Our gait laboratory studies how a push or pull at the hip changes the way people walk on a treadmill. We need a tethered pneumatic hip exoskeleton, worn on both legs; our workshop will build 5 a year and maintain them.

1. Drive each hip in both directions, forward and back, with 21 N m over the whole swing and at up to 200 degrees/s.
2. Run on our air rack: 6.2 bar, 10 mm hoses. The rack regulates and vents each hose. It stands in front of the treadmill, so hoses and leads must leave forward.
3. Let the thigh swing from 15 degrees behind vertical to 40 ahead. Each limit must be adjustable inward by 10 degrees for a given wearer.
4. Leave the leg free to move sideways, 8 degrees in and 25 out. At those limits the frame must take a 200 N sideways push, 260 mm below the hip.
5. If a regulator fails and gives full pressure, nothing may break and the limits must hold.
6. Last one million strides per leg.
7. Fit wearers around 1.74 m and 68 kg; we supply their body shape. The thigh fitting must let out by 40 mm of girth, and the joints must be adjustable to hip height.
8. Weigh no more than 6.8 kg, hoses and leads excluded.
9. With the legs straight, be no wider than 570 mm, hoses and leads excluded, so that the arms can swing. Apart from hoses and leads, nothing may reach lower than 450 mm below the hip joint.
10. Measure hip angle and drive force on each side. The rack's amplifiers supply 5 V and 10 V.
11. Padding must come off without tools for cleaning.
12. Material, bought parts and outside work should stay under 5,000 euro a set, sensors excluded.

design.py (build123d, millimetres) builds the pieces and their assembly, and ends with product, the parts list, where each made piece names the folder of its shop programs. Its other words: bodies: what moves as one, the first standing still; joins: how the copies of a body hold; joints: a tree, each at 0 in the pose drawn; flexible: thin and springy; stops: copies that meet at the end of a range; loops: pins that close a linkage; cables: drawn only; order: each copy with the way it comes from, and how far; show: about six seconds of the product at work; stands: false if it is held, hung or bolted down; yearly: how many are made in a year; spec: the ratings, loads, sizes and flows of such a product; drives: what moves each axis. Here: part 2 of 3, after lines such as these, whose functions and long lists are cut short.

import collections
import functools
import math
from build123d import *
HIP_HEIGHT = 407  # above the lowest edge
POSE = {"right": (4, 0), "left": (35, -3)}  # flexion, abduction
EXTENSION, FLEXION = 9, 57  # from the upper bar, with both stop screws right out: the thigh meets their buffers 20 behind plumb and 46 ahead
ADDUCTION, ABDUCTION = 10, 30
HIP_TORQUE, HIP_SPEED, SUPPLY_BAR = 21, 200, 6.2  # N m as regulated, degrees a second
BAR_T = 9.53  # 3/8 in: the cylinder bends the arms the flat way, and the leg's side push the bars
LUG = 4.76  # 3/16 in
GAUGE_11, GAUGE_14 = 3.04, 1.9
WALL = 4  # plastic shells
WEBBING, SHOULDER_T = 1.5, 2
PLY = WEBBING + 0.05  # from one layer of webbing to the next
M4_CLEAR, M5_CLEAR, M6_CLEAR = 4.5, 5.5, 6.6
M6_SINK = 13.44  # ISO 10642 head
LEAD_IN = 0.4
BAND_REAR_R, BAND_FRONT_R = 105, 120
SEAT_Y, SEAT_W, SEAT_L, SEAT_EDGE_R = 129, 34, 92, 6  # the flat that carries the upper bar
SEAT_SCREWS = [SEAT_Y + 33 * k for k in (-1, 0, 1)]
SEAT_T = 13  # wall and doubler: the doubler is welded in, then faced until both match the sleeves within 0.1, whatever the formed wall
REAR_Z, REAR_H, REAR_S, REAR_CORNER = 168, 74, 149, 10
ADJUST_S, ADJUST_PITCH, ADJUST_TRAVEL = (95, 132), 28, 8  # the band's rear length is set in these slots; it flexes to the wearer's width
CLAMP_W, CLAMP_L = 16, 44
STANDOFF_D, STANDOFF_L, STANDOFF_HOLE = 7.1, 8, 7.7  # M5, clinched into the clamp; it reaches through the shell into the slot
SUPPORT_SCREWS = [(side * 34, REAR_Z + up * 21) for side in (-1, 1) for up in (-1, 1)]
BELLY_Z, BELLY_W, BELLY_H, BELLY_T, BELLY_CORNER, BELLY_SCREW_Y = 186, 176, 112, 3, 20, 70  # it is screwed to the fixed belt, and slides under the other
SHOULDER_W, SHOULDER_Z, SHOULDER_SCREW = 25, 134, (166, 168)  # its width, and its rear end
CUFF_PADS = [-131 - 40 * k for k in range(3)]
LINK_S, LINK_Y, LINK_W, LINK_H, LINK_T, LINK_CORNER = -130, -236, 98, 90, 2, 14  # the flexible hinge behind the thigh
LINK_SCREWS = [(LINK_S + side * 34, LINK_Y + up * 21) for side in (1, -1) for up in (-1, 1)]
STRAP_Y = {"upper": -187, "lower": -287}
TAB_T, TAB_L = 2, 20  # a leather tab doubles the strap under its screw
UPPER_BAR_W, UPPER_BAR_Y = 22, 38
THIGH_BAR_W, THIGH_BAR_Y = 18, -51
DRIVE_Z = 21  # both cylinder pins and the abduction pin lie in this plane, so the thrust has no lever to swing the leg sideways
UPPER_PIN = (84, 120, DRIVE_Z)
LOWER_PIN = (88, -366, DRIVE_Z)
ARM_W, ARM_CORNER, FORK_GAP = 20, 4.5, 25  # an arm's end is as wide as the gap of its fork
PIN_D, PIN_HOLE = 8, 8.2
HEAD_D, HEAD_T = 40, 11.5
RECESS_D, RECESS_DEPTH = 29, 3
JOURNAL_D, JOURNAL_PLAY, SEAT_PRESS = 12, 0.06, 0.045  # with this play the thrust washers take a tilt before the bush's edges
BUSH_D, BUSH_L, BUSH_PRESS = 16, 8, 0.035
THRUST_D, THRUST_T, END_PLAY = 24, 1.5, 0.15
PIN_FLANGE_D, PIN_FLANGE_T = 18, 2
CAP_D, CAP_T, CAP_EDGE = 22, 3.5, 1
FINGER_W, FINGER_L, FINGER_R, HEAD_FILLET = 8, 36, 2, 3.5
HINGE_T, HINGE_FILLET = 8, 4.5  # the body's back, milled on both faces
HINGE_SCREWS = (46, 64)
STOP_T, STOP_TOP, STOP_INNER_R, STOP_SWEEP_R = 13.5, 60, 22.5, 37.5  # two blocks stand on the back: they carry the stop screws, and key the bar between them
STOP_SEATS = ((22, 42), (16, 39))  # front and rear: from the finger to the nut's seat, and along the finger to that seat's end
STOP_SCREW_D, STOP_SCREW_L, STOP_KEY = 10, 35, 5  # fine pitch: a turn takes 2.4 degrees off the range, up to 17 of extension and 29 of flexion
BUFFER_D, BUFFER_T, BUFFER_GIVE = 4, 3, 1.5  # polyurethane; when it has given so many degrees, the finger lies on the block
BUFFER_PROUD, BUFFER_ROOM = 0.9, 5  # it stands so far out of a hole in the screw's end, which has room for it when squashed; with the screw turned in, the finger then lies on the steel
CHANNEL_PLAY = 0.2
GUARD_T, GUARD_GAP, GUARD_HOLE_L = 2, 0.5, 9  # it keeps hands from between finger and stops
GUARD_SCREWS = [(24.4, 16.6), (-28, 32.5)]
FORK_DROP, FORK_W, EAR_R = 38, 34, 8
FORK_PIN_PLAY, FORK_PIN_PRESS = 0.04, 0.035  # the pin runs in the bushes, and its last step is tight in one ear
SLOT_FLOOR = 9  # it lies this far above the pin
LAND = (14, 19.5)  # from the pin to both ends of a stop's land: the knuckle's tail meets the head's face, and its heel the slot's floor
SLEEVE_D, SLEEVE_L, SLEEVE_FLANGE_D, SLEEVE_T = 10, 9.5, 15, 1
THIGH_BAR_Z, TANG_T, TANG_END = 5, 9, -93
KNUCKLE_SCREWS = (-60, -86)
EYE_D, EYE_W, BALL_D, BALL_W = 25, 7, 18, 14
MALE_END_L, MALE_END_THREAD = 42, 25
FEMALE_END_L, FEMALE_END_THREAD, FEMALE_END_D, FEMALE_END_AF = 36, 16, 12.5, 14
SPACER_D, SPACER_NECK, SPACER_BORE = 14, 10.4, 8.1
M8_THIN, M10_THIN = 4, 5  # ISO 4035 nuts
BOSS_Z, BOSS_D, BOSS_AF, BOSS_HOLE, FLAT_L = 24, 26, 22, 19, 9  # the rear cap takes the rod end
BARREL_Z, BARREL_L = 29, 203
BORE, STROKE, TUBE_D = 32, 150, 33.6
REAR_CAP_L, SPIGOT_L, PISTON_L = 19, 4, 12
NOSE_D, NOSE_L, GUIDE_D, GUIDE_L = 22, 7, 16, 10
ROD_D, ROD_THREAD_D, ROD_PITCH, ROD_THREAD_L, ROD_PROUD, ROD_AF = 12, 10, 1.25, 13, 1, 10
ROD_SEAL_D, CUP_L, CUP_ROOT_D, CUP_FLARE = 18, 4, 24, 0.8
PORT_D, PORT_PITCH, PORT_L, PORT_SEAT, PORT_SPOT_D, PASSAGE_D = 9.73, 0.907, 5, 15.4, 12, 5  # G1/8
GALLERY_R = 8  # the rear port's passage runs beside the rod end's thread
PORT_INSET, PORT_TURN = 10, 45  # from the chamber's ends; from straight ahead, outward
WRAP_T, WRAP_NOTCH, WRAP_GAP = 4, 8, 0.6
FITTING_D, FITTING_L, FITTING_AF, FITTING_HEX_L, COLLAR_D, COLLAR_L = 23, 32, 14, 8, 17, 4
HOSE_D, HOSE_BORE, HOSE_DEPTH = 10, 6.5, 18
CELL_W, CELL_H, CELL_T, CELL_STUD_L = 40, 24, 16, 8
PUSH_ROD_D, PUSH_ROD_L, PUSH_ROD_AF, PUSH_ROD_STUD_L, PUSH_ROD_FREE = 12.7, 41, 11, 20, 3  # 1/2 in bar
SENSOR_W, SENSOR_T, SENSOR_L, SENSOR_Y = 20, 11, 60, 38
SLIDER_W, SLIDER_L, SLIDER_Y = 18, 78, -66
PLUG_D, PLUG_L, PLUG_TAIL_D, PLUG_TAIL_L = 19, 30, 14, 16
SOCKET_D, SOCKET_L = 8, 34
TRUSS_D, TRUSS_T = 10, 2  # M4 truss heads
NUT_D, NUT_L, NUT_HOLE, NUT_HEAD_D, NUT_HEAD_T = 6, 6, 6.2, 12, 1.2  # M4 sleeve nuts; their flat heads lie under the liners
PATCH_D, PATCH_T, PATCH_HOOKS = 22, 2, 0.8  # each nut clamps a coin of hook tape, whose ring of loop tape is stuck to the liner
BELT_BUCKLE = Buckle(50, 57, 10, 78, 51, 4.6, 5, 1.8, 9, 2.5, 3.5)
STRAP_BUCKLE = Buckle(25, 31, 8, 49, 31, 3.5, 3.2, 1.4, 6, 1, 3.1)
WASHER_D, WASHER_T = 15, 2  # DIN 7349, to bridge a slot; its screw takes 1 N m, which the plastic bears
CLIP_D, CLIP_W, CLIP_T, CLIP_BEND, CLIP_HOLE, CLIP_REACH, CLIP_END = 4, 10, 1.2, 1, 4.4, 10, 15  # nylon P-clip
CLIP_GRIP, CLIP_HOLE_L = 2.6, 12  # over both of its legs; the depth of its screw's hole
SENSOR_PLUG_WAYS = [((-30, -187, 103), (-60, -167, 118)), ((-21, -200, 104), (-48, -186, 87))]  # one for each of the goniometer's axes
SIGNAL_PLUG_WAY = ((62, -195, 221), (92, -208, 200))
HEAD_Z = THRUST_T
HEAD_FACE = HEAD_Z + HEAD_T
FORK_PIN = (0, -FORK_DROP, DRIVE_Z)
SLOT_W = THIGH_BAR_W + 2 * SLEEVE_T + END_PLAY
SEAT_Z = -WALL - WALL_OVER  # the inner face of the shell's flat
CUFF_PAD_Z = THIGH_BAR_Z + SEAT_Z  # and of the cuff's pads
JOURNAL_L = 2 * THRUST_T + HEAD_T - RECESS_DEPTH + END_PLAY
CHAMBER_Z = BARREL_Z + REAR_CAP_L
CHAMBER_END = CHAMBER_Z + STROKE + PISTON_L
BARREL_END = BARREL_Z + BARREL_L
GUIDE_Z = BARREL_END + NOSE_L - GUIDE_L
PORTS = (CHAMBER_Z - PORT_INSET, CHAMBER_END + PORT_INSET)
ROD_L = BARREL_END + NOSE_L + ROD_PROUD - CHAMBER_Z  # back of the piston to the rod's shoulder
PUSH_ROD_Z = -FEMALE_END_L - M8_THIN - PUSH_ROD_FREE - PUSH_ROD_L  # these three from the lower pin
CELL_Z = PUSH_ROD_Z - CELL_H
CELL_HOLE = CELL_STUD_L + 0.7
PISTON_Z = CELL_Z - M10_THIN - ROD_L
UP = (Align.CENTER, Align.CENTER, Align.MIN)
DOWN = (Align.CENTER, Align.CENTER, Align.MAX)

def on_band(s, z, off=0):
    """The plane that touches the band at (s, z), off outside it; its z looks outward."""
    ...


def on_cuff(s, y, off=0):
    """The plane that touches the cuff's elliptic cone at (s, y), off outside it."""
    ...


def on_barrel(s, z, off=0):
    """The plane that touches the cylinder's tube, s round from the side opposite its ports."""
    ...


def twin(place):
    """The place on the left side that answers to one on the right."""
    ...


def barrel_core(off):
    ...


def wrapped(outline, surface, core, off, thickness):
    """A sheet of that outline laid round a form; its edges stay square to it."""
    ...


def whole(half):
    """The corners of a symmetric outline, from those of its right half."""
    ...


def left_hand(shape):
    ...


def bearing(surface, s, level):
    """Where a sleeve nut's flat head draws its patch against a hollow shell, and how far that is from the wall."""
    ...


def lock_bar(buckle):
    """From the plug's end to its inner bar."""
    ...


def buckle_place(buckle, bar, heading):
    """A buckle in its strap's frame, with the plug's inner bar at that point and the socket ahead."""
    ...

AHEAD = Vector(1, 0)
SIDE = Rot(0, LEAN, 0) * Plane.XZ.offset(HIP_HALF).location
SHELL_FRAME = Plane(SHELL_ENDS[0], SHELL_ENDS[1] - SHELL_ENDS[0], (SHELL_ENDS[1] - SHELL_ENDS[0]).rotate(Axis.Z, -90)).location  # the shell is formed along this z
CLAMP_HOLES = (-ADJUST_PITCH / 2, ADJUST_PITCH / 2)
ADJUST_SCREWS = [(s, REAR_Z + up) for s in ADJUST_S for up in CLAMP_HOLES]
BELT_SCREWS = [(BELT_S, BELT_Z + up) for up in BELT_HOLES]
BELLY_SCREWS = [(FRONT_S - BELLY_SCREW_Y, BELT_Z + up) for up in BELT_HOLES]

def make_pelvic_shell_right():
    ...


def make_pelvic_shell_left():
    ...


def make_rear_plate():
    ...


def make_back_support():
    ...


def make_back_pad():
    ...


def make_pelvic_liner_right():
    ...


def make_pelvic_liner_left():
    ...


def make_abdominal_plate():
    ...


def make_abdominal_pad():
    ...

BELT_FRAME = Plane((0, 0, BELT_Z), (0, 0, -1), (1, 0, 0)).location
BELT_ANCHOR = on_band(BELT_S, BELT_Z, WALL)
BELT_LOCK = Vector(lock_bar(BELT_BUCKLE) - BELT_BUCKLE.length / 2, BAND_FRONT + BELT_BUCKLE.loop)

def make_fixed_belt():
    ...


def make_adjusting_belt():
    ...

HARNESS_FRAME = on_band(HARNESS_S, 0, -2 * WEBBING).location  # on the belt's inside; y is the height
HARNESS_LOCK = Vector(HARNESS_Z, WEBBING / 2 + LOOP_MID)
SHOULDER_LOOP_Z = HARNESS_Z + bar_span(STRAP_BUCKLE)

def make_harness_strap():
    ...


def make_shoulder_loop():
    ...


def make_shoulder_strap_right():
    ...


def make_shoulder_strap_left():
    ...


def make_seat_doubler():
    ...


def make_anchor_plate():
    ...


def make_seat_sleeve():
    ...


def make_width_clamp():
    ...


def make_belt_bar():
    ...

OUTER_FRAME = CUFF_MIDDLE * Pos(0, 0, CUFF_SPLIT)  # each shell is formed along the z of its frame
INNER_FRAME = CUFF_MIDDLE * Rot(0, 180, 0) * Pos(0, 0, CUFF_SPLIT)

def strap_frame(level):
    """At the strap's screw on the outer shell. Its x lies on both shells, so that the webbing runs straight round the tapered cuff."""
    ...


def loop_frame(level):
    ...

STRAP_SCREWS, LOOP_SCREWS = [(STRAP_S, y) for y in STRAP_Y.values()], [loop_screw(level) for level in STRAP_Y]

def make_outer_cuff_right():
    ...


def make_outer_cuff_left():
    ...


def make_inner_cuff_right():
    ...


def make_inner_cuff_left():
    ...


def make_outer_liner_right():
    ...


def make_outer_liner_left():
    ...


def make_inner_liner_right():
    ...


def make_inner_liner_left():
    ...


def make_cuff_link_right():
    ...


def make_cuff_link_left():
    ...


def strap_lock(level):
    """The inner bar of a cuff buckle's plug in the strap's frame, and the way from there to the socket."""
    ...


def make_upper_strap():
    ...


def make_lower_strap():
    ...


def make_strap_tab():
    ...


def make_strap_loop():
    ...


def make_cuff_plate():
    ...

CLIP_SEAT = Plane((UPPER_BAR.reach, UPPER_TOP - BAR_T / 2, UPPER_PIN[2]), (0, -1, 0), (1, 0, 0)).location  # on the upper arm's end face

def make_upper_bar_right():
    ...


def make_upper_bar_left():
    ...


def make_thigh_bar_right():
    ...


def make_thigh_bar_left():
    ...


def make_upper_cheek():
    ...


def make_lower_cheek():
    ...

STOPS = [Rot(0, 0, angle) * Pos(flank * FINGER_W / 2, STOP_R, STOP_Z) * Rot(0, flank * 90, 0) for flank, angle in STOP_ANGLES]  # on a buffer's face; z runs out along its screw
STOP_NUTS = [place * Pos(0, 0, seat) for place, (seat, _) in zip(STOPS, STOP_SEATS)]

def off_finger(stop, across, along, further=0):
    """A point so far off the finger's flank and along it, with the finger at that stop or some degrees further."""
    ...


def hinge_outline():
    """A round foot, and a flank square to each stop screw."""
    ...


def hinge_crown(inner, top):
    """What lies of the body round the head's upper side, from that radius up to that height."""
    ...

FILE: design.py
def stop_outlines():
    """The two blocks: the finger swings between their faces, which lie just behind the buffers, and the upper bar lies above it."""
    crown, channel = hinge_crown(STOP_INNER_R, STOP_TOP), (UPPER_BAR_W + CHANNEL_PLAY) / 2
    front_root, rear_root = (off_finger(stop, 0, 0, BUFFER_GIVE) for stop in (0, 1))
    front_tip = (channel, front_root.Y + (channel - front_root.X) / math.tan(math.radians(EXTENSION + BUFFER_GIVE)))
    rear_tip, mouth = off_finger(1, 0, math.sqrt(STOP_SWEEP_R**2 - (FINGER_W / 2) ** 2), BUFFER_GIVE), (-channel, math.sqrt(STOP_SWEEP_R**2 - channel**2))
    with BuildSketch() as blocks:
        add(crown)
        with BuildLine():
            Polyline(rear_tip, rear_root, front_root, front_tip, (channel, STOP_TOP), (-channel, STOP_TOP), mouth)
            RadiusArc(mouth, rear_tip, -STOP_SWEEP_R)
        make_face(mode=Mode.SUBTRACT)
        fillet(blocks.vertices().sort_by_distance(rear_tip)[0], HEAD_FILLET)
    return blocks.sketch


@functools.cache
def make_hinge_body_right():
    back, blocks = hinge_outline(), stop_outlines()
    with BuildPart() as body:
        extrude(back, amount=HINGE_T, dir=(0, 0, -1))
        extrude(blocks, amount=STOP_T, dir=(0, 0, 1))
        with Locations(Pos(0, 0, -HINGE_T) * Rot(0, 180, 0)):
            CounterSinkHole(JOURNAL_D / 2, JOURNAL_D / 2 + LEAD_IN, HINGE_T, 90)
            with Locations(*[(0, y) for y in HINGE_SCREWS]):
                CounterSinkHole(M6_CLEAR / 2, M6_SINK / 2, HINGE_T, 90)
        with Locations(*[(x, y, STOP_T) for x, y in GUARD_SCREWS]):
            Hole(4 / 2, GUARD_HOLE_L)  # M4
        for place, (seat, _) in zip(STOP_NUTS, STOP_SEATS):
            with Locations(place):
                Hole(STOP_SCREW_D / 2, seat)  # M10 x 1.25
    return body.part


def make_hinge_body_left():
    return left_hand(make_hinge_body_right())


def make_hinge_guard():
    crown = hinge_crown(HEAD_D / 2 + GUARD_GAP, UPPER_BAR_Y - GUARD_GAP)
    with BuildPart() as guard:
        with BuildSketch():
            add(crown)
            with Locations(*GUARD_SCREWS):
                Circle(M4_CLEAR / 2, mode=Mode.SUBTRACT)
        extrude(amount=GUARD_T)
    return guard.part


def make_stop_screw():
    end, tip = BUFFER_PROUD + STOP_SCREW_L, STOP_SCREW_D - 1.2
    blank = turned([(0, BUFFER_T), (BUFFER_ROOM, BUFFER_T), (BUFFER_ROOM, BUFFER_PROUD), (tip, BUFFER_PROUD), (STOP_SCREW_D, BUFFER_PROUD + 0.6), (STOP_SCREW_D, end - 0.6), (tip, end), (0, end)])
    with BuildPart() as piece:
        add(blank)
        with BuildSketch(Plane.XY.offset(end)):
            RegularPolygon(STOP_KEY / 2, 6, major_radius=False)
        extrude(amount=-STOP_KEY, mode=Mode.SUBTRACT)
    return piece.part


def make_stop_buffer():
    return turned([(0, 0), (BUFFER_D - 1, 0), (BUFFER_D, 0.5), (BUFFER_D, BUFFER_T), (0, BUFFER_T)])


def head_outline(finger_root=HEAD_FILLET):
    with BuildSketch() as outline:
        Circle(HEAD_D / 2)
        Rectangle(FINGER_W, FINGER_L, align=(Align.CENTER, Align.MIN))
        Rectangle(FORK_W, FORK_DROP + EAR_R, align=(Align.CENTER, Align.MAX))
        for side, radius in ((1, finger_root), (-1, EAR_R)):
            fillet(outline.vertices().filter_by(lambda v: abs(math.hypot(v.X, v.Y) - HEAD_D / 2) < 0.01 and side * v.Y > 1 and abs(v.X) > 1), radius)
        fillet(outline.vertices().group_by(Axis.Y)[-1], FINGER_R)
    return outline.sketch


def head_profile():
    """Seen along the abduction pin: y up the bar, z outward. The ears curl out of the disc's face."""
    pin, heel, cove = Vector(*FORK_PIN[1:]), Vector(SLOT_FLOOR - FORK_DROP, HEAD_Z), (2 * EAR_R - FORK_DROP, HEAD_FACE)
    chin = pin + ((heel - pin).normalized() * EAR_R).rotate(Axis.Z, -math.degrees(math.acos(EAR_R / (heel - pin).length)))
    with BuildSketch() as profile:
        with BuildLine():
            Polyline(chin, heel, (FINGER_L, HEAD_Z), (FINGER_L, HEAD_FACE), cove)
            RadiusArc(cove, pin + (EAR_R, 0), EAR_R)
            ThreePointArc(pin + (EAR_R, 0), pin + (0, EAR_R), chin)
        make_face()
    return profile.sketch


def make_hinge_head():
    outline, profile = head_outline(), head_profile()
    with BuildPart() as head:
        with BuildSketch(Plane.YZ):
            add(profile)
            with Locations(FORK_PIN[1:]):
                Circle(PIN_D / 2, mode=Mode.SUBTRACT)
        extrude(amount=HEAD_D, both=True)
        extrude(outline, amount=HEAD_D, dir=(0, 0, 1), mode=Mode.INTERSECT)
        with Locations((0, SLOT_FLOOR - FORK_DROP, 0)):  # the slot, and its way over the face
            Box(SLOT_W, HEAD_D, HEAD_D, align=(Align.CENTER, Align.MAX, Align.MIN), mode=Mode.SUBTRACT)
        with Locations((0, -FORK_DROP, HEAD_FACE)):
            Box(SLOT_W, HEAD_D, HEAD_D, align=UP, mode=Mode.SUBTRACT)
        with Locations((0, 0, HEAD_FACE)):
            CounterBoreHole(BUSH_D / 2, RECESS_D / 2, RECESS_DEPTH)
        chamfer(head.edges().filter_by(GeomType.CIRCLE).filter_by(lambda e: abs(e.radius - BUSH_D / 2) < 0.01 and abs(e.arc_center.Y) < 0.01).sort_by(Axis.Z)[-1], LEAD_IN)
    return head.part


def knuckle_outline():
    """Seen along the pin: y up the bar, z outward. Tail and heel each end in a land; between them a hollow clears the head's corner."""
    pin, shoulder, outer, inner = Vector(*FORK_PIN[1:]), THIGH_BAR_Y + HEAD_FILLET, DRIVE_Z + EAR_R, THIGH_BAR_Z - TANG_T
    tail = [pin + Vector(reach, HEAD_FACE - DRIVE_Z).rotate(Axis.Z, ABDUCTION) for reach in LAND]
    heel = [pin + Vector(SLOT_FLOOR, -reach).rotate(Axis.Z, -ADDUCTION) for reach in LAND]
    with BuildSketch() as outline:
        with BuildLine():
            Polyline(*tail, (tail[1].X, outer), (shoulder, outer), (shoulder, THIGH_BAR_Z), (TANG_END, THIGH_BAR_Z), (TANG_END, inner), (pin.X, inner), *reversed(heel))
            ThreePointArc(heel[0], pin + (tail[0] + heel[0] - 2 * pin).normalized() * EAR_R, tail[0])
        make_face()
        for corner, radius in (((shoulder, THIGH_BAR_Z), HEAD_FILLET), ((shoulder, outer), EAR_R), ((tail[1].X, outer), HEAD_FILLET)):
            fillet(outline.vertices().sort_by_distance(corner)[0], radius)
    return outline.sketch


def make_knuckle():
    outline = knuckle_outline()
    with BuildPart() as knuckle:
        with BuildSketch(Plane.YZ):
            add(outline)
            with Locations(FORK_PIN[1:]):
                Circle(SLEEVE_D / 2, mode=Mode.SUBTRACT)
        extrude(amount=THIGH_BAR_W / 2, both=True)
        chamfer(knuckle.edges().filter_by(GeomType.CIRCLE).filter_by(lambda e: abs(e.radius - SLEEVE_D / 2) < 0.01), LEAD_IN)
        with Locations(*[(0, y, THIGH_BAR_Z) for y in KNUCKLE_SCREWS]):
            Hole(6 / 2)  # M6
    return knuckle.part


def turned(profile):
    """A round piece from its half section, given as (diameter, z)."""
    with BuildPart() as piece:
        with BuildSketch(Plane.XZ):
            Polygon(*[(d / 2, z) for d, z in profile], align=None)
        revolve(axis=Axis.Z)
    return piece.part


def make_hinge_pin():
    journal, seat, back = JOURNAL_D - JOURNAL_PLAY, JOURNAL_D + SEAT_PRESS, -HINGE_T - PIN_FLANGE_T
    return turned([(6, back), (PIN_FLANGE_D - 2 * LEAD_IN, back), (PIN_FLANGE_D, back + LEAD_IN), (PIN_FLANGE_D, -HINGE_T), (seat, -HINGE_T), (seat, -2 * LEAD_IN),
                   (journal, -LEAD_IN), (journal, JOURNAL_L - LEAD_IN), (journal - 2 * LEAD_IN, JOURNAL_L), (6, JOURNAL_L)])  # tapped M6


def make_hinge_cap():
    return turned([(M6_CLEAR, 0), (CAP_D, 0), (CAP_D, CAP_T - CAP_EDGE), (CAP_D - 2 * CAP_EDGE, CAP_T), (M6_CLEAR, CAP_T)])


def make_abduction_pin():
    journal, seat, step = PIN_D - FORK_PIN_PLAY, PIN_D + FORK_PIN_PRESS, (FORK_W + SLOT_W) / 2
    return turned([(0, 0), (journal - 4 * LEAD_IN, 0), (journal, 2 * LEAD_IN), (journal, step), (seat, step + 2 * LEAD_IN), (seat, FORK_W - LEAD_IN), (seat - 2 * LEAD_IN, FORK_W), (0, FORK_W)])


def tube(bore, outside, length):
    with BuildPart() as ring:
        Cylinder(outside / 2, length, align=UP)
        Hole(bore / 2)
    return ring.part


def make_hinge_bush():
    return tube(JOURNAL_D, BUSH_D + BUSH_PRESS, BUSH_L)  # ISO 2795


def make_thrust_washer():
    return tube(JOURNAL_D + 0.2, THRUST_D, THRUST_T)


def make_knuckle_bush():
    end, outside = SLEEVE_T - SLEEVE_L, SLEEVE_D + BUSH_PRESS
    return turned([(PIN_D, end), (SLEEVE_D - LEAD_IN, end), (outside, end + 0.6), (outside, 0), (SLEEVE_FLANGE_D, 0), (SLEEVE_FLANGE_D, SLEEVE_T), (PIN_D + SLEEVE_T, SLEEVE_T), (PIN_D, SLEEVE_T / 2)])


# ---------------------------------------------------------------- actuator
def rod_end(shank):
    """A narrow eye, in which the ball tilts 30 degrees each way, on that shank."""
    with BuildPart() as body:
        Cylinder(EYE_D / 2, EYE_W, rotation=(0, 90, 0))
        fillet(body.edges().filter_by(GeomType.CIRCLE), 1)
        add(shank)
        Sphere(BALL_D / 2 + 0.03, mode=Mode.SUBTRACT)
    return body.part


def make_upper_rod_end():
    start = MALE_END_L - MALE_END_THREAD
    return rod_end(turned([(0, 10), (EYE_W - 1, 10), (9, 14), (PIN_D, start), (PIN_D, MALE_END_L - 1), (PIN_D - 1.6, MALE_END_L), (0, MALE_END_L)]))


def make_lower_rod_end():
    neck = turned([(0, -10), (EYE_W - 1, -10), (FEMALE_END_D, -17), (FEMALE_END_D, -FEMALE_END_L), (0, -FEMALE_END_L)])
    with BuildPart() as shank:
        add(neck)
        with BuildSketch(Plane.XY.offset(-FEMALE_END_L)):
            RegularPolygon(FEMALE_END_AF / 2, 6, major_radius=False)
        extrude(amount=6)
        with Locations((0, 0, -FEMALE_END_L)):
            Cylinder(PIN_D / 2, FEMALE_END_THREAD, align=UP, mode=Mode.SUBTRACT)
    return rod_end(shank.part)


def make_rod_end_ball():
    with BuildPart() as ball:
        Sphere(BALL_D / 2)
        Box(BALL_D, BALL_D, BALL_W, mode=Mode.INTERSECT)
        Hole(PIN_D / 2)
    return ball.part


SPACER_L = (FORK_GAP - BALL_W) / 2


def make_spacer():
    return turned([(SPACER_BORE, 0), (SPACER_NECK, 0), (SPACER_NECK, SPACER_L / 2), (SPACER_D, SPACER_L - 0.5), (SPACER_D, SPACER_L), (SPACER_BORE, SPACER_L)])


def with_flats(body, across, start, length=FLAT_L):
    """Two spanner flats, from start toward +z."""
    with BuildPart() as piece:
        add(body)
        for side in (-1, 1):
            with Locations((side * across, 0, start)):
                Box(across, 2 * across, length, align=UP, mode=Mode.SUBTRACT)
    return piece.part


def stud(d, pitch, shoulder, length):
    """The outline of a threaded stud with its relief and chamfer, from the shoulder to the tip."""
    way, root = math.copysign(1, length), round(d - 1.3 * pitch, 1)
    return [(root, shoulder), (root, shoulder + way * 1.6 * pitch), (d, shoulder + way * 1.6 * pitch), (d, shoulder + length - way * (d - root) / 2), (root, shoulder + length), (0, shoulder + length)]


def make_push_rod():
    body = turned([*reversed(stud(ROD_THREAD_D, ROD_PITCH, 0, -CELL_STUD_L)), (PUSH_ROD_D - 2 * LEAD_IN, 0), (PUSH_ROD_D, LEAD_IN), (PUSH_ROD_D, PUSH_ROD_L - LEAD_IN),
                   (PUSH_ROD_D - 2 * LEAD_IN, PUSH_ROD_L), *stud(PIN_D, 1.25, PUSH_ROD_L, PUSH_ROD_STUD_L)])
    return with_flats(body, PUSH_ROD_AF, 0)


def make_load_cell():
    with BuildPart() as cell:
        with BuildSketch(Plane.YZ):
            with Locations((0, CELL_H / 2)):
                RectangleRounded(CELL_W, CELL_H, 3)
            for side in (-1, 1):  # the two slots that make the S
                with Locations((side * CELL_W / 6, CELL_H / 2 + side * 2.5)):
                    SlotOverall(CELL_W, 1.5, mode=Mode.SUBTRACT)
        extrude(amount=CELL_T / 2, both=True)
        with Locations(Pos(0, 0, CELL_H), Rot(180, 0, 0)):
            Hole(ROD_THREAD_D / 2, CELL_HOLE)
    return cell.part


def port_place(z):
    return Plane((0, PORT_SEAT, z), (1, 0, 0), (0, 1, 0)).location


def end_cap(body, port, depth=PORT_SEAT):
    """An end cap with its G1/8 port and the passage from there toward the axis."""
    with BuildPart() as cap:
        add(body)
        with Locations(port_place(port)):
            Cylinder(PORT_SPOT_D / 2, WALL, align=UP, mode=Mode.SUBTRACT)
            Cylinder(PORT_D / 2, PORT_L + 1, align=DOWN, mode=Mode.SUBTRACT)
            Cylinder(PASSAGE_D / 2, depth, align=DOWN, mode=Mode.SUBTRACT)
    return cap.part


GROOVE = [(0, 1), (-1.6, 1.5), (-1.6, 2.5), (0, 3)]  # the tube is rolled into a groove of each cap


def make_rear_cap():
    neck, recess = CHAMBER_Z - SPIGOT_L, 2 * GALLERY_R + PASSAGE_D + 1
    body = turned([(0, BOSS_Z + BOSS_HOLE), (PIN_D, BOSS_Z + BOSS_HOLE), (PIN_D, BOSS_Z), (BOSS_D - 2, BOSS_Z), (BOSS_D, BOSS_Z + 1), (BOSS_D, BARREL_Z), (TUBE_D - 1, BARREL_Z), (TUBE_D, BARREL_Z + 0.5),
                   (TUBE_D, neck), (BORE, neck), *[(BORE + d, neck + z) for d, z in GROOVE], (BORE, CHAMBER_Z), (recess, CHAMBER_Z), (recess, CHAMBER_Z - 1), (0, CHAMBER_Z - 1)])
    ported = end_cap(with_flats(body, BOSS_AF, BOSS_Z, BARREL_Z - BOSS_Z), PORTS[0], PORT_SEAT - GALLERY_R + 2)
    with BuildPart() as cap:
        add(ported)
        with Locations((0, GALLERY_R, CHAMBER_Z)):
            Cylinder(PASSAGE_D / 2 + 0.2, PORT_INSET + 2, align=DOWN, mode=Mode.SUBTRACT)
    return cap.part


def make_front_cap():
    neck, nose, room = CHAMBER_END + SPIGOT_L, BARREL_END + NOSE_L, ROD_D + 3
    seal = GUIDE_Z - CUP_L
    body = turned([(room, CHAMBER_END), (BORE, CHAMBER_END), *[(BORE + d, CHAMBER_END + z) for d, z in GROOVE], (BORE, neck), (TUBE_D, neck), (TUBE_D, BARREL_END - 0.5), (TUBE_D - 1, BARREL_END),
                   (NOSE_D, BARREL_END), (NOSE_D, nose - 1), (NOSE_D - 2, nose), (GUIDE_D, nose), (GUIDE_D, seal + CUP_L), (ROD_SEAL_D, seal + CUP_L), (ROD_SEAL_D, seal), (room, seal)])
    return end_cap(body, PORTS[1])


def make_cylinder_tube():
    rear, front = CHAMBER_Z - SPIGOT_L, CHAMBER_END
    side = [(0, rear), *[(d, rear + z) for d, z in GROOVE], *[(d, front + z) for d, z in GROOVE], (0, front + SPIGOT_L)]
    return turned([*[(BORE + d, z) for d, z in side], *[(TUBE_D + d / 2, z) for d, z in reversed(side)]])


def make_guide_bush():
    return tube(ROD_D + 0.06, GUIDE_D, GUIDE_L)


def u_cup(bore, outside):
    """A seal whose lips open toward -z; they are drawn free, flared past their seat."""
    lip = (outside - bore) / 4
    return turned([(bore - CUP_FLARE, 0), (bore + lip, 0), (bore + 2 * lip, CUP_L / 2), (outside - lip, 0), (outside + CUP_FLARE, 0), (outside + CUP_FLARE, 1), (outside, CUP_L), (bore, CUP_L), (bore - CUP_FLARE, 1)])


def make_rod_seal():
    return u_cup(ROD_D, ROD_SEAL_D)


def make_piston_seal():
    return u_cup(CUP_ROOT_D, BORE)


PISTON_LAND = (PISTON_L - 2 * CUP_L) / 3


def make_piston():
    crown = BORE - 0.2
    grooves = [corner for z in (PISTON_LAND, 2 * PISTON_LAND + CUP_L) for corner in ((crown, z), (CUP_ROOT_D, z), (CUP_ROOT_D, z + CUP_L), (crown, z + CUP_L))]
    return turned([(ROD_THREAD_D, 0), (crown, 0), *grooves, (crown, PISTON_L), (ROD_THREAD_D, PISTON_L)])


def make_piston_rod():
    tip = ROD_L + ROD_THREAD_L
    body = turned([(0, 0), (ROD_THREAD_D, 0), (ROD_THREAD_D, PISTON_L), (ROD_D, PISTON_L), (ROD_D, ROD_L), (ROD_THREAD_D, ROD_L), (ROD_THREAD_D, tip - 0.8), (ROD_THREAD_D - 1.6, tip), (0, tip)])
    return with_flats(body, ROD_AF + 0.2, ROD_L - FLAT_L)


def make_cylinder_wrap():
    width = math.pi * TUBE_D - WRAP_GAP
    with BuildSketch() as outline:
        with Locations((0, BARREL_Z)):
            Rectangle(width, BARREL_L, align=(Align.CENTER, Align.MIN))
        with Locations(*whole([(width / 2, z) for z in PORTS])):
            Circle(WRAP_NOTCH, mode=Mode.SUBTRACT)
    blank = wrapped(outline.sketch, on_barrel, barrel_core, 0, WRAP_T)
    with BuildPart() as wrap:
        add(blank)
    return wrap.part


def make_fitting():
    with BuildPart() as fitting:
        Cylinder(PORT_D / 2, PORT_L, align=DOWN)
        Cylinder(PORT_SPOT_D / 2 - 0.2, FITTING_HEX_L, align=UP)
        with BuildSketch(Plane.XY.offset(2)):
            RegularPolygon(FITTING_AF / 2, 6, major_radius=False)
        extrude(amount=FITTING_HEX_L - 2)
        with Locations((0, 0, FITTING_HEX_L)):
            Cylinder(FITTING_D / 2, FITTING_L - FITTING_HEX_L, align=UP)
        fillet(fitting.edges().filter_by(GeomType.CIRCLE).filter_by(lambda e: e.radius > FITTING_D / 2 - 0.1), 2.5)
        with Locations((0, 0, FITTING_L)):
            CounterBoreHole(HOSE_BORE / 2, HOSE_D / 2 + 0.1, HOSE_DEPTH)
            Hole(HOSE_D / 2 + 1.2, COLLAR_L)
    return fitting.part


def make_fitting_collar():
    bore, sleeve, top = HOSE_D + 0.2, HOSE_D + 2.4, FITTING_L + COLLAR_L
    return turned([(bore, FITTING_L - COLLAR_L), (sleeve, FITTING_L - COLLAR_L), (sleeve, FITTING_L + 1), (COLLAR_D, FITTING_L + 1), (COLLAR_D, top - 0.5), (COLLAR_D - 1, top), (bore, top)])


# ---------------------------------------------------------------- sensors, plugs and fasteners
def end_block(width, length):
    with BuildPart() as block:
        with BuildSketch():
            RectangleRounded(width, length, width / 3)
        extrude(amount=SENSOR_T)
        fillet(block.faces().sort_by(Axis.Z)[-1].edges(), 2.5)
    return block.part


def make_goniometer_fixed_block():
    return end_block(SENSOR_W, SENSOR_L)


def make_goniometer_sliding_block():
    return end_block(SLIDER_W, SLIDER_L)


def make_signal_socket():
    return turned([(0, 0), (PLUG_D - 8, 0), (PLUG_D, 5), (PLUG_D, PLUG_L - 1), (PLUG_D - 2, PLUG_L), (PLUG_D - 8, PLUG_L), (PLUG_D - 8, PLUG_L - 8), (0, PLUG_L - 8)])


def make_signal_plug():
    return turned([(0, PLUG_L - 8), (PLUG_D - 8, PLUG_L - 8), (PLUG_D - 8, PLUG_L), (PLUG_TAIL_D + 2, PLUG_L), (PLUG_TAIL_D, PLUG_L + PLUG_TAIL_L / 2), (6, PLUG_L + PLUG_TAIL_L), (0, PLUG_L + PLUG_TAIL_L)])


def make_goniometer_connector():
    return turned([(0, 0), (4, 0), (SOCKET_D, 7), (SOCKET_D, SOCKET_L / 2 - 0.5), (SOCKET_D - 1, SOCKET_L / 2), (SOCKET_D, SOCKET_L / 2 + 0.5), (SOCKET_D, SOCKET_L - 7), (4, SOCKET_L), (0, SOCKET_L)])


def make_lead_clip():
    """The lead runs along y above x = 0, and the screw stands at +x."""
    loop, bend = (CLIP_D + CLIP_T) / 2, CLIP_BEND + CLIP_T / 2  # to the middle of the band
    centre, leg = loop + CLIP_T / 2, CLIP_GRIP - CLIP_T / 2
    fall = math.asin((centre - leg - bend) / (loop + bend))
    knee, turn = (loop + bend) * math.cos(fall), math.degrees(fall)
    with BuildPart() as clip:
        with BuildLine(Plane.XZ) as path:
            Line((CLIP_END, CLIP_T / 2), (0, CLIP_T / 2))
            CenterArc((0, centre), loop, -90, -270 - turn)
            CenterArc((knee, leg + bend), bend, 180 - turn, 90 + turn)
            Line((knee, leg), (CLIP_END, leg))
        with BuildSketch(Plane((CLIP_END, 0, CLIP_T / 2), (0, 1, 0), (-1, 0, 0))):
            Rectangle(CLIP_W, CLIP_T)
        sweep(path=path.line)
        with Locations((CLIP_REACH, 0)):
            Cylinder(CLIP_HOLE / 2, 4 * CLIP_GRIP, mode=Mode.SUBTRACT)
        fillet(clip.edges().filter_by(Axis.Z).group_by(Axis.X)[-1], 0.4 * CLIP_W)
    return clip.part


def make_sleeve_nut():
    blank = turned([(4, -NUT_HEAD_T), (NUT_HEAD_D - 1, -NUT_HEAD_T), (NUT_HEAD_D, 0.5 - NUT_HEAD_T), (NUT_HEAD_D, 0), (NUT_D, 0), (NUT_D, NUT_L - 0.3), (NUT_D - 0.6, NUT_L), (4, NUT_L)])
    with BuildPart() as piece:
        add(blank)
        with Locations((0, 0, -NUT_HEAD_T)):
            Box(1.2, NUT_HEAD_D, NUT_HEAD_T, mode=Mode.SUBTRACT)
    return piece.part


def make_liner_patch():
    return turned([(NUT_HOLE, 0), (PATCH_D, 0), (PATCH_D, -PATCH_T), (NUT_HEAD_D + 1, -PATCH_T), (NUT_HEAD_D + 1, -PATCH_HOOKS), (NUT_HOLE, -PATCH_HOOKS)])


def screw(d, length, head_d, head_h, key, kind):
    """A socket screw: "button", "cap" or "sunk". Its origin lies on the face of the work."""
    with BuildPart() as piece:
        with BuildSketch(Plane.XZ):
            with BuildLine():
                neck = -head_h if kind == "sunk" else 0
                shank = Polyline((d / 2, neck), (d / 2, 0.6 - length), (d / 2 - 0.6, -length), (0, -length), (0, neck + head_h))
                if kind == "button":
                    Polyline((d / 2, 0), (head_d / 2, 0), (head_d / 2, head_h / 7))
                    RadiusArc((head_d / 2, head_h / 7), (0.7 * key, head_h), -head_d / 2)
                    Line((0.7 * key, head_h), shank @ 1)
                elif kind == "cap":
                    Polyline((d / 2, 0), (head_d / 2, 0), (head_d / 2, 0.9 * head_h), (head_d / 2 - 0.1 * head_h, head_h), shank @ 1)
                else:
                    Polyline((d / 2, neck), (head_d / 2, 0), shank @ 1)
            make_face()
        revolve(axis=Axis.Z)
        with BuildSketch(Plane.XY.offset(neck + head_h)):
            RegularPolygon(key / 2, 6, major_radius=False)
        extrude(amount=-0.6 * head_h, mode=Mode.SUBTRACT)
    return piece.part


def nut(d, across, height, dome=0):
    blank = turned([(d, 0), (across, 0), (1.16 * across, 0.1 * d), (1.16 * across, height - 0.1 * d), (across, height), (d, height)])
    collar = turned([(d, height), (across - 0.8, height), (across - 2.6, height + dome), (d, height + dome)]) if dome else None
    with BuildPart() as piece:
        with BuildSketch():
            RegularPolygon(across / 2, 6, major_radius=False)
        extrude(amount=height)
        add(blank, mode=Mode.INTERSECT)
        if dome:
            add(collar)
    return piece.part


def make_sunk_screw():
    return screw(6, 16, M6_SINK, 3.72, 4, "sunk")


def make_seat_screw():
    return screw(6, 25, 10, 6, 5, "cap")


def make_cap_screw():
    return screw(6, 12, 10.5, 3.3, 4, "button")


def make_cuff_screw():
    return screw(5, 16, 9.5, 2.75, 3, "button")


def make_width_screw():
    return screw(5, 12, 9.5, 2.75, 3, "button")


def make_guard_screw():
    return screw(4, 8, 7.6, 2.2, 2.5, "button")


def make_truss_screw(length):
    return screw(4, length, TRUSS_D, TRUSS_T, 2.5, "button")


def make_pivot_bolt():
    return screw(PIN_D, 45, 14, 4.4, 5, "button")


def make_lock_nut():
    return nut(PIN_D, 13, 6.8, 2.4)


def make_jam_nut():
    return nut(PIN_D, 13, M8_THIN)


def make_fine_nut():
    return nut(ROD_THREAD_D, 16, M10_THIN)


def make_washer():
    return tube(5.3, WASHER_D, WASHER_T)


def make_standoff():
    return tube(5, STANDOFF_D, STANDOFF_L)


def buckle_pocket(size):
    return size.socket - 1.6 * size.bar - size.slot

def make_buckle_socket(size):
    pocket = buckle_pocket(size)
    bay = pocket - size.ring
    with BuildPart() as socket:
        with BuildSketch():
            with Locations((-size.socket / 2, 0)):
                RectangleRounded(size.socket, size.width, 0.1 * size.width)
            with Locations(*[(-size.ring - 0.45 * bay, side * 0.62 * size.width) for side in (-1, 1)]):  # fingers reach the prongs here
                Ellipse(0.42 * bay, 0.27 * size.width, mode=Mode.SUBTRACT)
        extrude(amount=size.height)
        with BuildSketch(Plane.XZ):
            Polygon((0, 0), (0, size.height), (-0.7 * pocket, size.height), (-size.socket, 0.72 * size.height), (-size.socket, 0.28 * size.height), (-0.7 * pocket, 0), align=None)
        extrude(amount=size.width, both=True, mode=Mode.INTERSECT)
        with Locations((-pocket / 2, 0, size.height / 2)):
            Box(pocket, 0.84 * size.width, size.height - 2 * size.wall, mode=Mode.SUBTRACT)
        with Locations((-size.ring - 0.43 * bay, 0, size.height / 2)):
            Box(0.86 * bay, size.width + 1, size.height - 2 * size.wall, mode=Mode.SUBTRACT)
        with Locations((-size.socket + size.bar + size.slot / 2, 0)):
            Box(size.slot, size.web + 1, 3 * size.height, mode=Mode.SUBTRACT)
    return socket.part


def make_buckle_plug(size):
    tip, base = buckle_pocket(size) - 1, size.length - size.socket
    prong, thick, shoulder = 0.42 * size.width - 0.2, 0.09 * size.width, -size.ring - 0.2
    with BuildPart() as plug:
        with BuildSketch(Plane.XY.offset(size.wall + 0.2)):
            for side in (-1, 1):
                with BuildLine():
                    Polyline((1, side * (prong - thick)), (1, side * prong), (shoulder, side * prong), (shoulder, side * size.width / 2))
                    Spline((shoulder, side * size.width / 2), (-(size.ring + tip) / 2, side * 0.47 * size.width), (-tip, side * 0.24 * size.width))
                    Polyline((-tip, side * 0.24 * size.width), (-tip, side * 0.17 * size.width), (-(size.ring + tip) / 2, side * (prong - thick)), (1, side * (prong - thick)))
                make_face()
            with Locations((1 - 0.42 * tip, 0)):
                Rectangle(0.84 * tip, 0.12 * size.width)
        extrude(amount=size.height - 2 * size.wall - 0.4)
        with BuildSketch(Plane.XZ):
            Polygon((0.1, 0), (0.1, size.height), (0.2 * base, size.height), (base, 0.65 * size.height), (base, 0.35 * size.height), (0.2 * base, 0), align=None)
        extrude(amount=size.width / 2, both=True)
        fillet(plug.edges().group_by(Axis.X)[-1].filter_by(Axis.Z), 0.1 * size.width)
        with Locations((base - lock_bar(size), 0, size.height / 2)):  # two slots, and the round bar between them
            Box(2 * size.slot + size.bar, size.web + 1, 3 * size.height, mode=Mode.SUBTRACT)
            Cylinder(size.loop, size.web + 2, rotation=(90, 0, 0))
    return plug.part


# ---------------------------------------------------------------- places
SIDES = ("right", "left")
PELVIS = Pos(0, 0, HIP_HEIGHT)
FLIP = Rot(180, 0, 0)
ALONG_X = Rot(0, 90, 0)


@functools.cache
def frames(side):
    """The frames of one leg in its pose, worked out as for a right leg."""
    flexion, abduction = POSE[side]
    hinge = PELVIS * SIDE
    head = hinge * Rot(0, 0, flexion)
    thigh = head * Pos(FORK_PIN) * Rot(-abduction, 0, 0) * Pos(FORK_PIN).inverse()
    top, foot = hinge * Pos(UPPER_PIN), thigh * Pos(LOWER_PIN)
    down = foot.position - top.position
    barrel = Plane(top.position, Vector(0, 1, 0) - down.normalized() * down.normalized().Y, down).location
    return {"pelvis": PELVIS, "hinge": hinge, "head": head, "thigh": thigh, "upper pin": top, "lower pin": foot,
            "barrel": barrel, "ports": barrel * Rot(0, 0, PORT_TURN), "rod": barrel * Pos(0, 0, down.length)}


def at(side, frame, place=Pos()):
    place = frames(side)[frame] * (place.location if isinstance(place, Plane) else place)
    return place if side == "right" else twin(place)


def spread(spots):
    """These (frame, place) pairs on the right side, then on the left."""
    return [at(side, frame, place) for side in SIDES for frame, place in spots]


def both(frame, *places):
    return spread([(frame, place) for place in places or [Pos()]])


def pins(*places):
    return spread([(frame, place) for frame in ("upper pin", "lower pin") for place in places])


def copies(piece, places):
    return [place * piece for place in places]


def pointing(start, toward):
    return Plane(start, z_dir=Vector(toward) - Vector(start)).location


Fastening = collections.namedtuple("Fastening", "side frame screw liner seat grip")  # seat: the back of its patch


def fastenings(side):
    """Where a screw and a sleeve nut draw a strap, link or plate to a shell."""
    rows = [  # frame, screw, liner, surface, spots, the inner face, what is gripped
        ("thigh", "Link", f"Outer liner {side}", on_cuff, LINK_SCREWS[:2], 0, WALL + LINK_T),
        ("thigh", "Link", f"Inner liner {side}", on_cuff, LINK_SCREWS[2:], 0, WALL + LINK_T),
        ("thigh", "Strap", f"Outer liner {side}", on_cuff, STRAP_SCREWS, 0, WALL + TAB_T + WEBBING),
        ("thigh", "Strap", f"Inner liner {side}", on_cuff, LOOP_SCREWS, 0, WALL + WEBBING + PLY),
        ("pelvis", "Support", "Back pad", on_band, SUPPORT_SCREWS[2:], 0, 2 * WALL),
        ("pelvis", "Harness", f"Pelvic liner {side}", on_band, [SHOULDER_SCREW], 0, WALL + SHOULDER_T),
        ("pelvis", "Belt", f"Pelvic liner {side}", on_band, BELT_SCREWS, 0, WALL + GAUGE_11 + 2 * WEBBING),
        ("pelvis", "Abdominal", "Abdominal pad", on_band, BELLY_SCREWS if side == "right" else [], -WEBBING - BELLY_T, BELLY_T + WEBBING + PLY)]
    return [Fastening(side, frame, name, liner, seat.offset(face), sag + grip)
            for frame, name, liner, surface, spots, face, grip in rows for seat, sag in (bearing(surface, *spot) for spot in spots)]


def truss_screws(name):
    return copies(make_truss_screw(TRUSS_LENGTHS[name]), [at(f.side, f.frame, f.seat.offset(f.grip)) for f in FASTENINGS if f.screw == name])


FASTENINGS = [fastening for side in SIDES for fastening in fastenings(side)]
TRUSS_LENGTHS = {"Link": 8, "Strap": 8, "Support": 8, "Harness": 8, "Abdominal": 8, "Belt": 10, "Clip": 10}
CLIP = CLIP_SEAT * Rot(0, 0, 180)  # its loop lies inboard
CHEEKS = [Pos(0, 0, way * (FORK_GAP + LUG) / 2) for way in (1, -1)]
GUARDS = [at("right", "hinge", Pos(0, 0, STOP_T)), at("left", "hinge", Pos(0, 0, STOP_T + GUARD_T)) * Rot(0, 180, 0)]  # the left one is turned over
CLAMPS = [on_band(s, REAR_Z, math.sqrt(BAND_REAR_R**2 - (CLAMP_W / 2) ** 2) - BAND_REAR_R) for s in ADJUST_S]  # a flat strip bears on its two edges
STRAP_FRAMES = {level: strap_frame(level).location for level in STRAP_Y}
BELT_BUCKLE_PLACE = at("left", "pelvis", BELT_FRAME * buckle_place(BELT_BUCKLE, BELT_LOCK, AHEAD)) * Rot(0, 0, -90)
CUFF_BUCKLES = [place * Rot(0, 0, -90) for place in both("thigh", *[frame * buckle_place(STRAP_BUCKLE, *strap_lock(level)) for level, frame in STRAP_FRAMES.items()])]
HARNESS_BUCKLES = [place * Rot(0, 0, -90) for place in both("pelvis", HARNESS_FRAME * buckle_place(STRAP_BUCKLE, HARNESS_LOCK, AHEAD))]
SIGNAL_PLUG = pointing(*SIGNAL_PLUG_WAY)
SENSOR_PLUGS = [pointing(*ends) for ends in SENSOR_PLUG_WAYS]

if __name__ == "__main__":
    assembly = Compound(children=[
        at("right", "pelvis", SHELL_FRAME) * make_pelvic_shell_right(),  # Pelvic shell right-1
        at("left", "pelvis", SHELL_FRAME) * make_pelvic_shell_left(),  # Pelvic shell left-1
        PELVIS * make_rear_plate(),  # Rear plate-1
        PELVIS * make_back_support(),  # Back support-1
        *truss_screws("Support"),  # Support screw, thread lock
        *copies(make_liner_patch(), [at(f.side, f.frame, f.seat) for f in FASTENINGS]),  # Liner patch
        *copies(make_sleeve_nut(), [at(f.side, f.frame, f.seat.offset(-PATCH_HOOKS)) for f in FASTENINGS]),  # Sleeve nut
        PELVIS * make_back_pad(),  # Back pad-1
        at("right", "pelvis") * make_pelvic_liner_right(),  # Pelvic liner right-1
        at("left", "pelvis") * make_pelvic_liner_left(),  # Pelvic liner left-1
        PELVIS * make_abdominal_plate(),  # Abdominal plate-1
        *truss_screws("Abdominal"),  # Abdominal screw, thread lock
        PELVIS * make_abdominal_pad(),  # Abdominal pad-1
        at("right", "pelvis", BELT_FRAME) * make_fixed_belt(),  # Fixed belt-1
        at("left", "pelvis", BELT_FRAME) * make_adjusting_belt(),  # Adjusting belt-1
        *copies(make_belt_bar(), both("pelvis", BELT_ANCHOR.offset(WEBBING + GAUGE_11))),  # Belt bar
        *truss_screws("Belt"),  # Belt screw, thread lock
        BELT_BUCKLE_PLACE * make_buckle_socket(BELT_BUCKLE),  # Buckle socket-1
        BELT_BUCKLE_PLACE * make_buckle_plug(BELT_BUCKLE),  # Buckle plug-1
        at("right", "pelvis") * make_shoulder_strap_right(),  # Shoulder strap right-1
        at("left", "pelvis") * make_shoulder_strap_left(),  # Shoulder strap left-1
        *truss_screws("Harness"),  # Harness screw, thread lock
        *copies(make_shoulder_loop(), both("pelvis", HARNESS_FRAME * Pos(0, SHOULDER_LOOP_Z))),  # Shoulder loop
        *copies(make_harness_strap(), both("pelvis", HARNESS_FRAME)),  # Harness strap
        *copies(make_buckle_socket(STRAP_BUCKLE), HARNESS_BUCKLES),  # Harness buckle socket
        *copies(make_buckle_plug(STRAP_BUCKLE), HARNESS_BUCKLES),  # Harness buckle plug
        *copies(make_width_clamp(), both("pelvis", *CLAMPS)),  # Width clamp
        *copies(make_standoff(), both("pelvis", *[clamp.location * Pos(0, y, -GAUGE_14) for clamp in CLAMPS for y in CLAMP_HOLES])),  # Width standoff
        *copies(make_washer(), both("pelvis", *[on_band(*spot, 2 * WALL) for spot in ADJUST_SCREWS])),  # Width washer
        *copies(make_width_screw(), both("pelvis", *[on_band(*spot, 2 * WALL + WASHER_T) for spot in ADJUST_SCREWS])),  # Width screw, thread lock
        *copies(make_seat_doubler(), both("hinge", Pos(0, SEAT_Y, SEAT_Z))),  # Seat doubler
        *copies(make_seat_sleeve(), both("hinge", *[Pos(0, y) for y in SEAT_SCREWS])),  # Seat sleeve
        *copies(make_anchor_plate(), both("hinge", Pos(0, SEAT_Y, -SEAT_T))),  # Anchor plate
        *copies(make_seat_screw(), both("hinge", *[Pos(0, y, -SEAT_T - GAUGE_11) * FLIP for y in SEAT_SCREWS])),  # Seat screw, thread lock
        at("right", "hinge") * make_upper_bar_right(),  # Upper bar right-1
        at("left", "hinge") * make_upper_bar_left(),  # Upper bar left-1
        *copies(make_upper_cheek(), both("upper pin", *CHEEKS)),  # Upper cheek
        at("right", "hinge") * make_hinge_body_right(),  # Hinge body right-1
        at("left", "hinge") * make_hinge_body_left(),  # Hinge body left-1
        *copies(make_sunk_screw(), both("hinge", *[Pos(0, y, -HINGE_T) * FLIP for y in HINGE_SCREWS])),  # Hinge screw, thread lock
        *copies(make_hinge_pin(), both("hinge")),  # Hinge pin
        *copies(make_thrust_washer(), both("hinge", Pos(), Pos(0, 0, JOURNAL_L - THRUST_T))),  # Thrust washer
        *copies(make_hinge_cap(), both("hinge", Pos(0, 0, JOURNAL_L))),  # Hinge cap
        *copies(make_cap_screw(), both("hinge", Pos(0, 0, JOURNAL_L + CAP_T))),  # Cap screw, thread lock
        *copies(make_stop_screw(), both("hinge", *STOPS)),  # Stop screw
        *copies(make_stop_buffer(), both("hinge", *STOPS)),  # Stop buffer
        *copies(make_fine_nut(), both("hinge", *STOP_NUTS)),  # Stop nut
        *copies(make_hinge_guard(), GUARDS),  # Hinge guard
        *copies(make_guard_screw(), both("hinge", *[Pos(x, y, STOP_T + GUARD_T) for x, y in GUARD_SCREWS])),  # Guard screw, thread lock
        *copies(make_hinge_head(), both("head")),  # Hinge head
        *copies(make_hinge_bush(), both("head", Pos(0, 0, HEAD_Z))),  # Hinge bush
        *[place * ALONG_X * Pos(0, 0, -FORK_W / 2) * make_abduction_pin() for place in both("head", Pos(FORK_PIN))],  # Abduction pin
        *copies(make_knuckle(), both("thigh")),  # Knuckle
        *copies(make_knuckle_bush(), both("thigh", *[Pos(FORK_PIN) * Rot(0, turn, 0) * Pos(0, 0, THIGH_BAR_W / 2) for turn in (90, -90)])),  # Knuckle bush
        *copies(make_sunk_screw(), both("thigh", *[Pos(0, y, THIGH_BAR_Z + BAR_T) for y in KNUCKLE_SCREWS])),  # Knuckle screw, thread lock
        at("right", "thigh") * make_thigh_bar_right(),  # Thigh bar right-1
        at("left", "thigh") * make_thigh_bar_left(),  # Thigh bar left-1
        *copies(make_lower_cheek(), both("lower pin", *[cheek * Plane.ZX.location for cheek in CHEEKS])),  # Lower cheek
        at("right", "thigh", OUTER_FRAME) * make_outer_cuff_right(),  # Outer cuff right-1
        at("left", "thigh", OUTER_FRAME) * make_outer_cuff_left(),  # Outer cuff left-1
        at("right", "thigh", INNER_FRAME) * make_inner_cuff_right(),  # Inner cuff right-1
        at("left", "thigh", INNER_FRAME) * make_inner_cuff_left(),  # Inner cuff left-1
        *copies(make_cuff_plate(), both("thigh", *[Pos(0, y, CUFF_PAD_Z) for y in CUFF_PADS])),  # Cuff plate
        *copies(make_cuff_screw(), both("thigh", *[Pos(0, y, CUFF_PAD_Z - GAUGE_11) * FLIP for y in CUFF_PADS])),  # Cuff screw, thread lock
        at("right", "thigh") * make_cuff_link_right(),  # Cuff link right-1
        at("left", "thigh") * make_cuff_link_left(),  # Cuff link left-1
        *truss_screws("Link"),  # Link screw, thread lock
        at("right", "thigh") * make_outer_liner_right(),  # Outer liner right-1
        at("left", "thigh") * make_outer_liner_left(),  # Outer liner left-1
        at("right", "thigh") * make_inner_liner_right(),  # Inner liner right-1
        at("left", "thigh") * make_inner_liner_left(),  # Inner liner left-1
        *copies(make_upper_strap(), both("thigh", STRAP_FRAMES["upper"])),  # Upper strap
        *copies(make_lower_strap(), both("thigh", STRAP_FRAMES["lower"])),  # Lower strap
        *copies(make_strap_tab(), both("thigh", *STRAP_FRAMES.values())),  # Strap tab
        *copies(make_strap_loop(), both("thigh", *map(loop_frame, STRAP_Y))),  # Strap loop
        *copies(make_buckle_socket(STRAP_BUCKLE), CUFF_BUCKLES),  # Cuff buckle socket
        *copies(make_buckle_plug(STRAP_BUCKLE), CUFF_BUCKLES),  # Cuff buckle plug
        *truss_screws("Strap"),  # Strap screw, thread lock
        *copies(make_spacer(), pins(Pos(0, 0, BALL_W / 2), FLIP * Pos(0, 0, BALL_W / 2))),  # Spacer
        *copies(make_pivot_bolt(), pins(Pos(0, 0, FORK_GAP / 2 + LUG))),  # Pivot bolt
        *copies(make_lock_nut(), pins(FLIP * Pos(0, 0, FORK_GAP / 2 + LUG))),  # Lock nut
        *copies(make_rod_end_ball(), both("upper pin")),  # Upper rod end ball
        *copies(make_upper_rod_end(), both("barrel")),  # Upper rod end
        *copies(make_jam_nut(), spread([("barrel", Pos(0, 0, BOSS_Z - M8_THIN)), ("rod", Pos(0, 0, -FEMALE_END_L - M8_THIN))])),  # Jam nut
        *copies(make_rear_cap(), both("ports")),  # Cylinder rear cap
        *copies(make_cylinder_tube(), both("ports")),  # Cylinder tube
        *copies(make_front_cap(), both("ports")),  # Cylinder front cap
        *copies(make_guide_bush(), both("ports", Pos(0, 0, GUIDE_Z))),  # Cylinder guide bush
        *copies(make_rod_seal(), both("ports", Pos(0, 0, GUIDE_Z - CUP_L))),  # Cylinder rod seal
        *copies(make_piston(), both("rod", Pos(0, 0, PISTON_Z))),  # Cylinder piston
        *copies(make_piston_seal(), both("rod", Pos(0, 0, PISTON_Z + PISTON_LAND), Pos(0, 0, PISTON_Z + PISTON_L - PISTON_LAND) * FLIP)),  # Cylinder piston seal
        *copies(make_piston_rod(), both("rod", Pos(0, 0, PISTON_Z))),  # Cylinder rod
        *copies(make_cylinder_wrap(), both("ports")),  # Cylinder wrap
        *copies(make_fitting(), both("ports", *map(port_place, PORTS))),  # Port fitting
        *copies(make_fitting_collar(), both("ports", *map(port_place, PORTS))),  # Fitting collar
        *copies(make_fine_nut(), both("rod", Pos(0, 0, CELL_Z - M10_THIN))),  # Rod nut
        *copies(make_load_cell(), both("rod", Pos(0, 0, CELL_Z))),  # Load cell
        *copies(make_push_rod(), both("rod", Pos(0, 0, PUSH_ROD_Z))),  # Push rod
        *copies(make_lower_rod_end(), both("rod")),  # Lower rod end
        *copies(make_rod_end_ball(), both("lower pin")),  # Lower rod end ball
        *copies(make_goniometer_fixed_block(), both("hinge", Pos(0, SENSOR_Y + SENSOR_L / 2, BAR_T))),  # Goniometer fixed block
        *copies(make_goniometer_sliding_block(), both("thigh", Pos(0, SLIDER_Y - SLIDER_L / 2, THIGH_BAR_Z + BAR_T))),  # Goniometer sliding block
        *copies(make_goniometer_connector(), both("pelvis", *SENSOR_PLUGS)),  # Goniometer connector
        *copies(make_signal_socket(), both("pelvis", SIGNAL_PLUG)),  # Signal socket
        *copies(make_signal_plug(), both("pelvis", SIGNAL_PLUG)),  # Signal plug
        *copies(make_lead_clip(), [place * Rot(0, 0, 90) for place in both("hinge", CLIP * Pos(0, -CLIP_REACH))]),  # Lead clip
        *copies(make_truss_screw(TRUSS_LENGTHS["Clip"]), both("hinge", CLIP * Pos(0, 0, CLIP_GRIP))),  # Clip screw, thread lock
    ])


# ---------------------------------------------------------------- product
OUT, IN, FORE, AFT, UPWARD, DOWNWARD = (0, 0, 1), (0, 0, -1), (1, 0, 0), (-1, 0, 0), (0, 1, 0), (0, -1, 0)  # in a side frame
WHITE, BLUE, BLACK, MILKY = "#e8e2d6 plastic", "#2f6a98 plastic", "#1c1c1e plastic", "#c3ccd2 plastic"
STEEL, STAINLESS, ALLOY = "structural steel S355", "stainless steel 303", "aluminium 7075-T6"
HINGE_STEEL = "stainless steel 420"  # bar bought quenched and tempered (1.4021 +QT800, yield 600 MPa), and cut as it is
CYLINDER = f"double-acting round-body air cylinder, bore {BORE}, stroke {STROKE}, elastic end cushions, 10 bar, G1/8"
MALE_END, FEMALE_END = (f"rod end M8 {kind}, high misalignment 30 degrees, PTFE lined" for kind in ("male", "female"))
STOP_SCREW = f"stop screw M{STOP_SCREW_D} x {ROD_PITCH} x {STOP_SCREW_L}, hexagon socket, bonded polyurethane tip 95 Shore A, sunk in its end and {BUFFER_PROUD} proud"
FITTING = f"push-in fitting G1/8 for {HOSE_D} mm hose"
GONIOMETER = "twin-axis strain-gauge electrogoniometer 5 V (hip angle sensor)"
CONNECTOR = "in-line keyed circular connector, 6 pins, 1 A"
BELT_BUCKLE_NAME, STRAP_BUCKLE_NAME = (f"side-release buckle {size.web} mm, acetal, black" for size in (BELT_BUCKLE, STRAP_BUCKLE))
CYLINDER_FIXED = ("Cylinder rear cap", "Cylinder tube", "Cylinder front cap", "Cylinder guide bush", "Cylinder rod seal")
PUSH = round(SUPPLY_BAR / 10 * math.pi * BORE**2 / 4)  # N


def lever(flexion):
    """The cylinder's lever about the hip."""
    top, foot = Vector(*UPPER_PIN[:2]), Vector(*LOWER_PIN[:2]).rotate(Axis.Z, flexion)
    return foot.cross(top).Z / (top - foot).length


STALL_TORQUE = round(PUSH * lever(FLEXION) / 1000)  # N m, if a regulator gives the whole supply


def point(side, frame, place=Pos()):
    return list(at(side, frame, place).position)


def way(side, frame, local, length=1):
    return list((at(side, frame, Pos(Vector(local))).position - at(side, frame).position).normalized() * length)


def own(side, name, count=1):
    """The copies of a piece on that side, which has so many of them."""
    return [f"{name}-{SIDES.index(side) * count + k + 1}" for k in range(count)]


def one(side, *names):
    return [own(side, name)[0] for name in names]


def handed(side, *names):
    return [f"{name} {side}-1" for name in names]


def thread(male, d, pitch, start, end, place=Pos()):
    return {"male": male, "d": d, "pitch": pitch, "from": list((place * Pos(0, 0, start)).position), "to": list((place * Pos(0, 0, end)).position)}


def port_thread(z):
    return thread(False, PORT_D, PORT_PITCH, 0, -PORT_L - 1, port_place(z))


def made(material, finish, *names):
    return {name: {"folder": name.lower().replace(" ", "_"), "material": material, "finish": finish} for name in names}


def pair(*names):
    return [f"{name} {side}" for name in names for side in SIDES]


def bought(name, material, finish, grams, *threads):
    return {"bought": name, "material": material, "finish": finish, "grams": grams, **({"threads": list(threads)} if threads else {})}


def fastened(side, screw):
    """The fastenings of that kind, each with its patch, nut and screw."""
    alike = [(k, f) for k, f in enumerate(FASTENINGS, 1) if f.screw == screw]
    return [(f, f"Liner patch-{k}", f"Sleeve nut-{k}", f"{screw} screw, thread lock-{n}") for n, (k, f) in enumerate(alike, 1) if f.side == side]


def bodies(side):
    several = {"Knuckle bush": 2, "Knuckle screw, thread lock": 2, "Lower cheek": 2, "Cuff plate": 3, "Cuff screw, thread lock": 3,
               "Strap tab": 2, "Strap loop": 2, "Cuff buckle socket": 2, "Cuff buckle plug": 2}
    return {
        f"{side} head": one(side, "Hinge head", "Hinge bush", "Abduction pin"),
        f"{side} thigh": [*one(side, "Knuckle", "Lower rod end ball", "Goniometer sliding block", "Upper strap", "Lower strap"),
                          *handed(side, "Thigh bar", "Outer cuff", "Inner cuff", "Cuff link", "Outer liner", "Inner liner"),
                          *[copy for name, count in several.items() for copy in own(side, name, count)],
                          *[copy for name in ("Link", "Strap") for _, *names in fastened(side, name) for copy in names],
                          *own(side, "Spacer", 4)[2:], own(side, "Pivot bolt", 2)[1], own(side, "Lock nut", 2)[1]],
        f"{side} barrel": [*one(side, "Upper rod end", "Cylinder wrap", *CYLINDER_FIXED), own(side, "Jam nut", 2)[0], *own(side, "Port fitting", 2), *own(side, "Fitting collar", 2)],
        f"{side} rod": [*one(side, "Cylinder piston", "Cylinder rod", "Rod nut", "Load cell", "Push rod", "Lower rod end"), *own(side, "Cylinder piston seal", 2), own(side, "Jam nut", 2)[1]]}
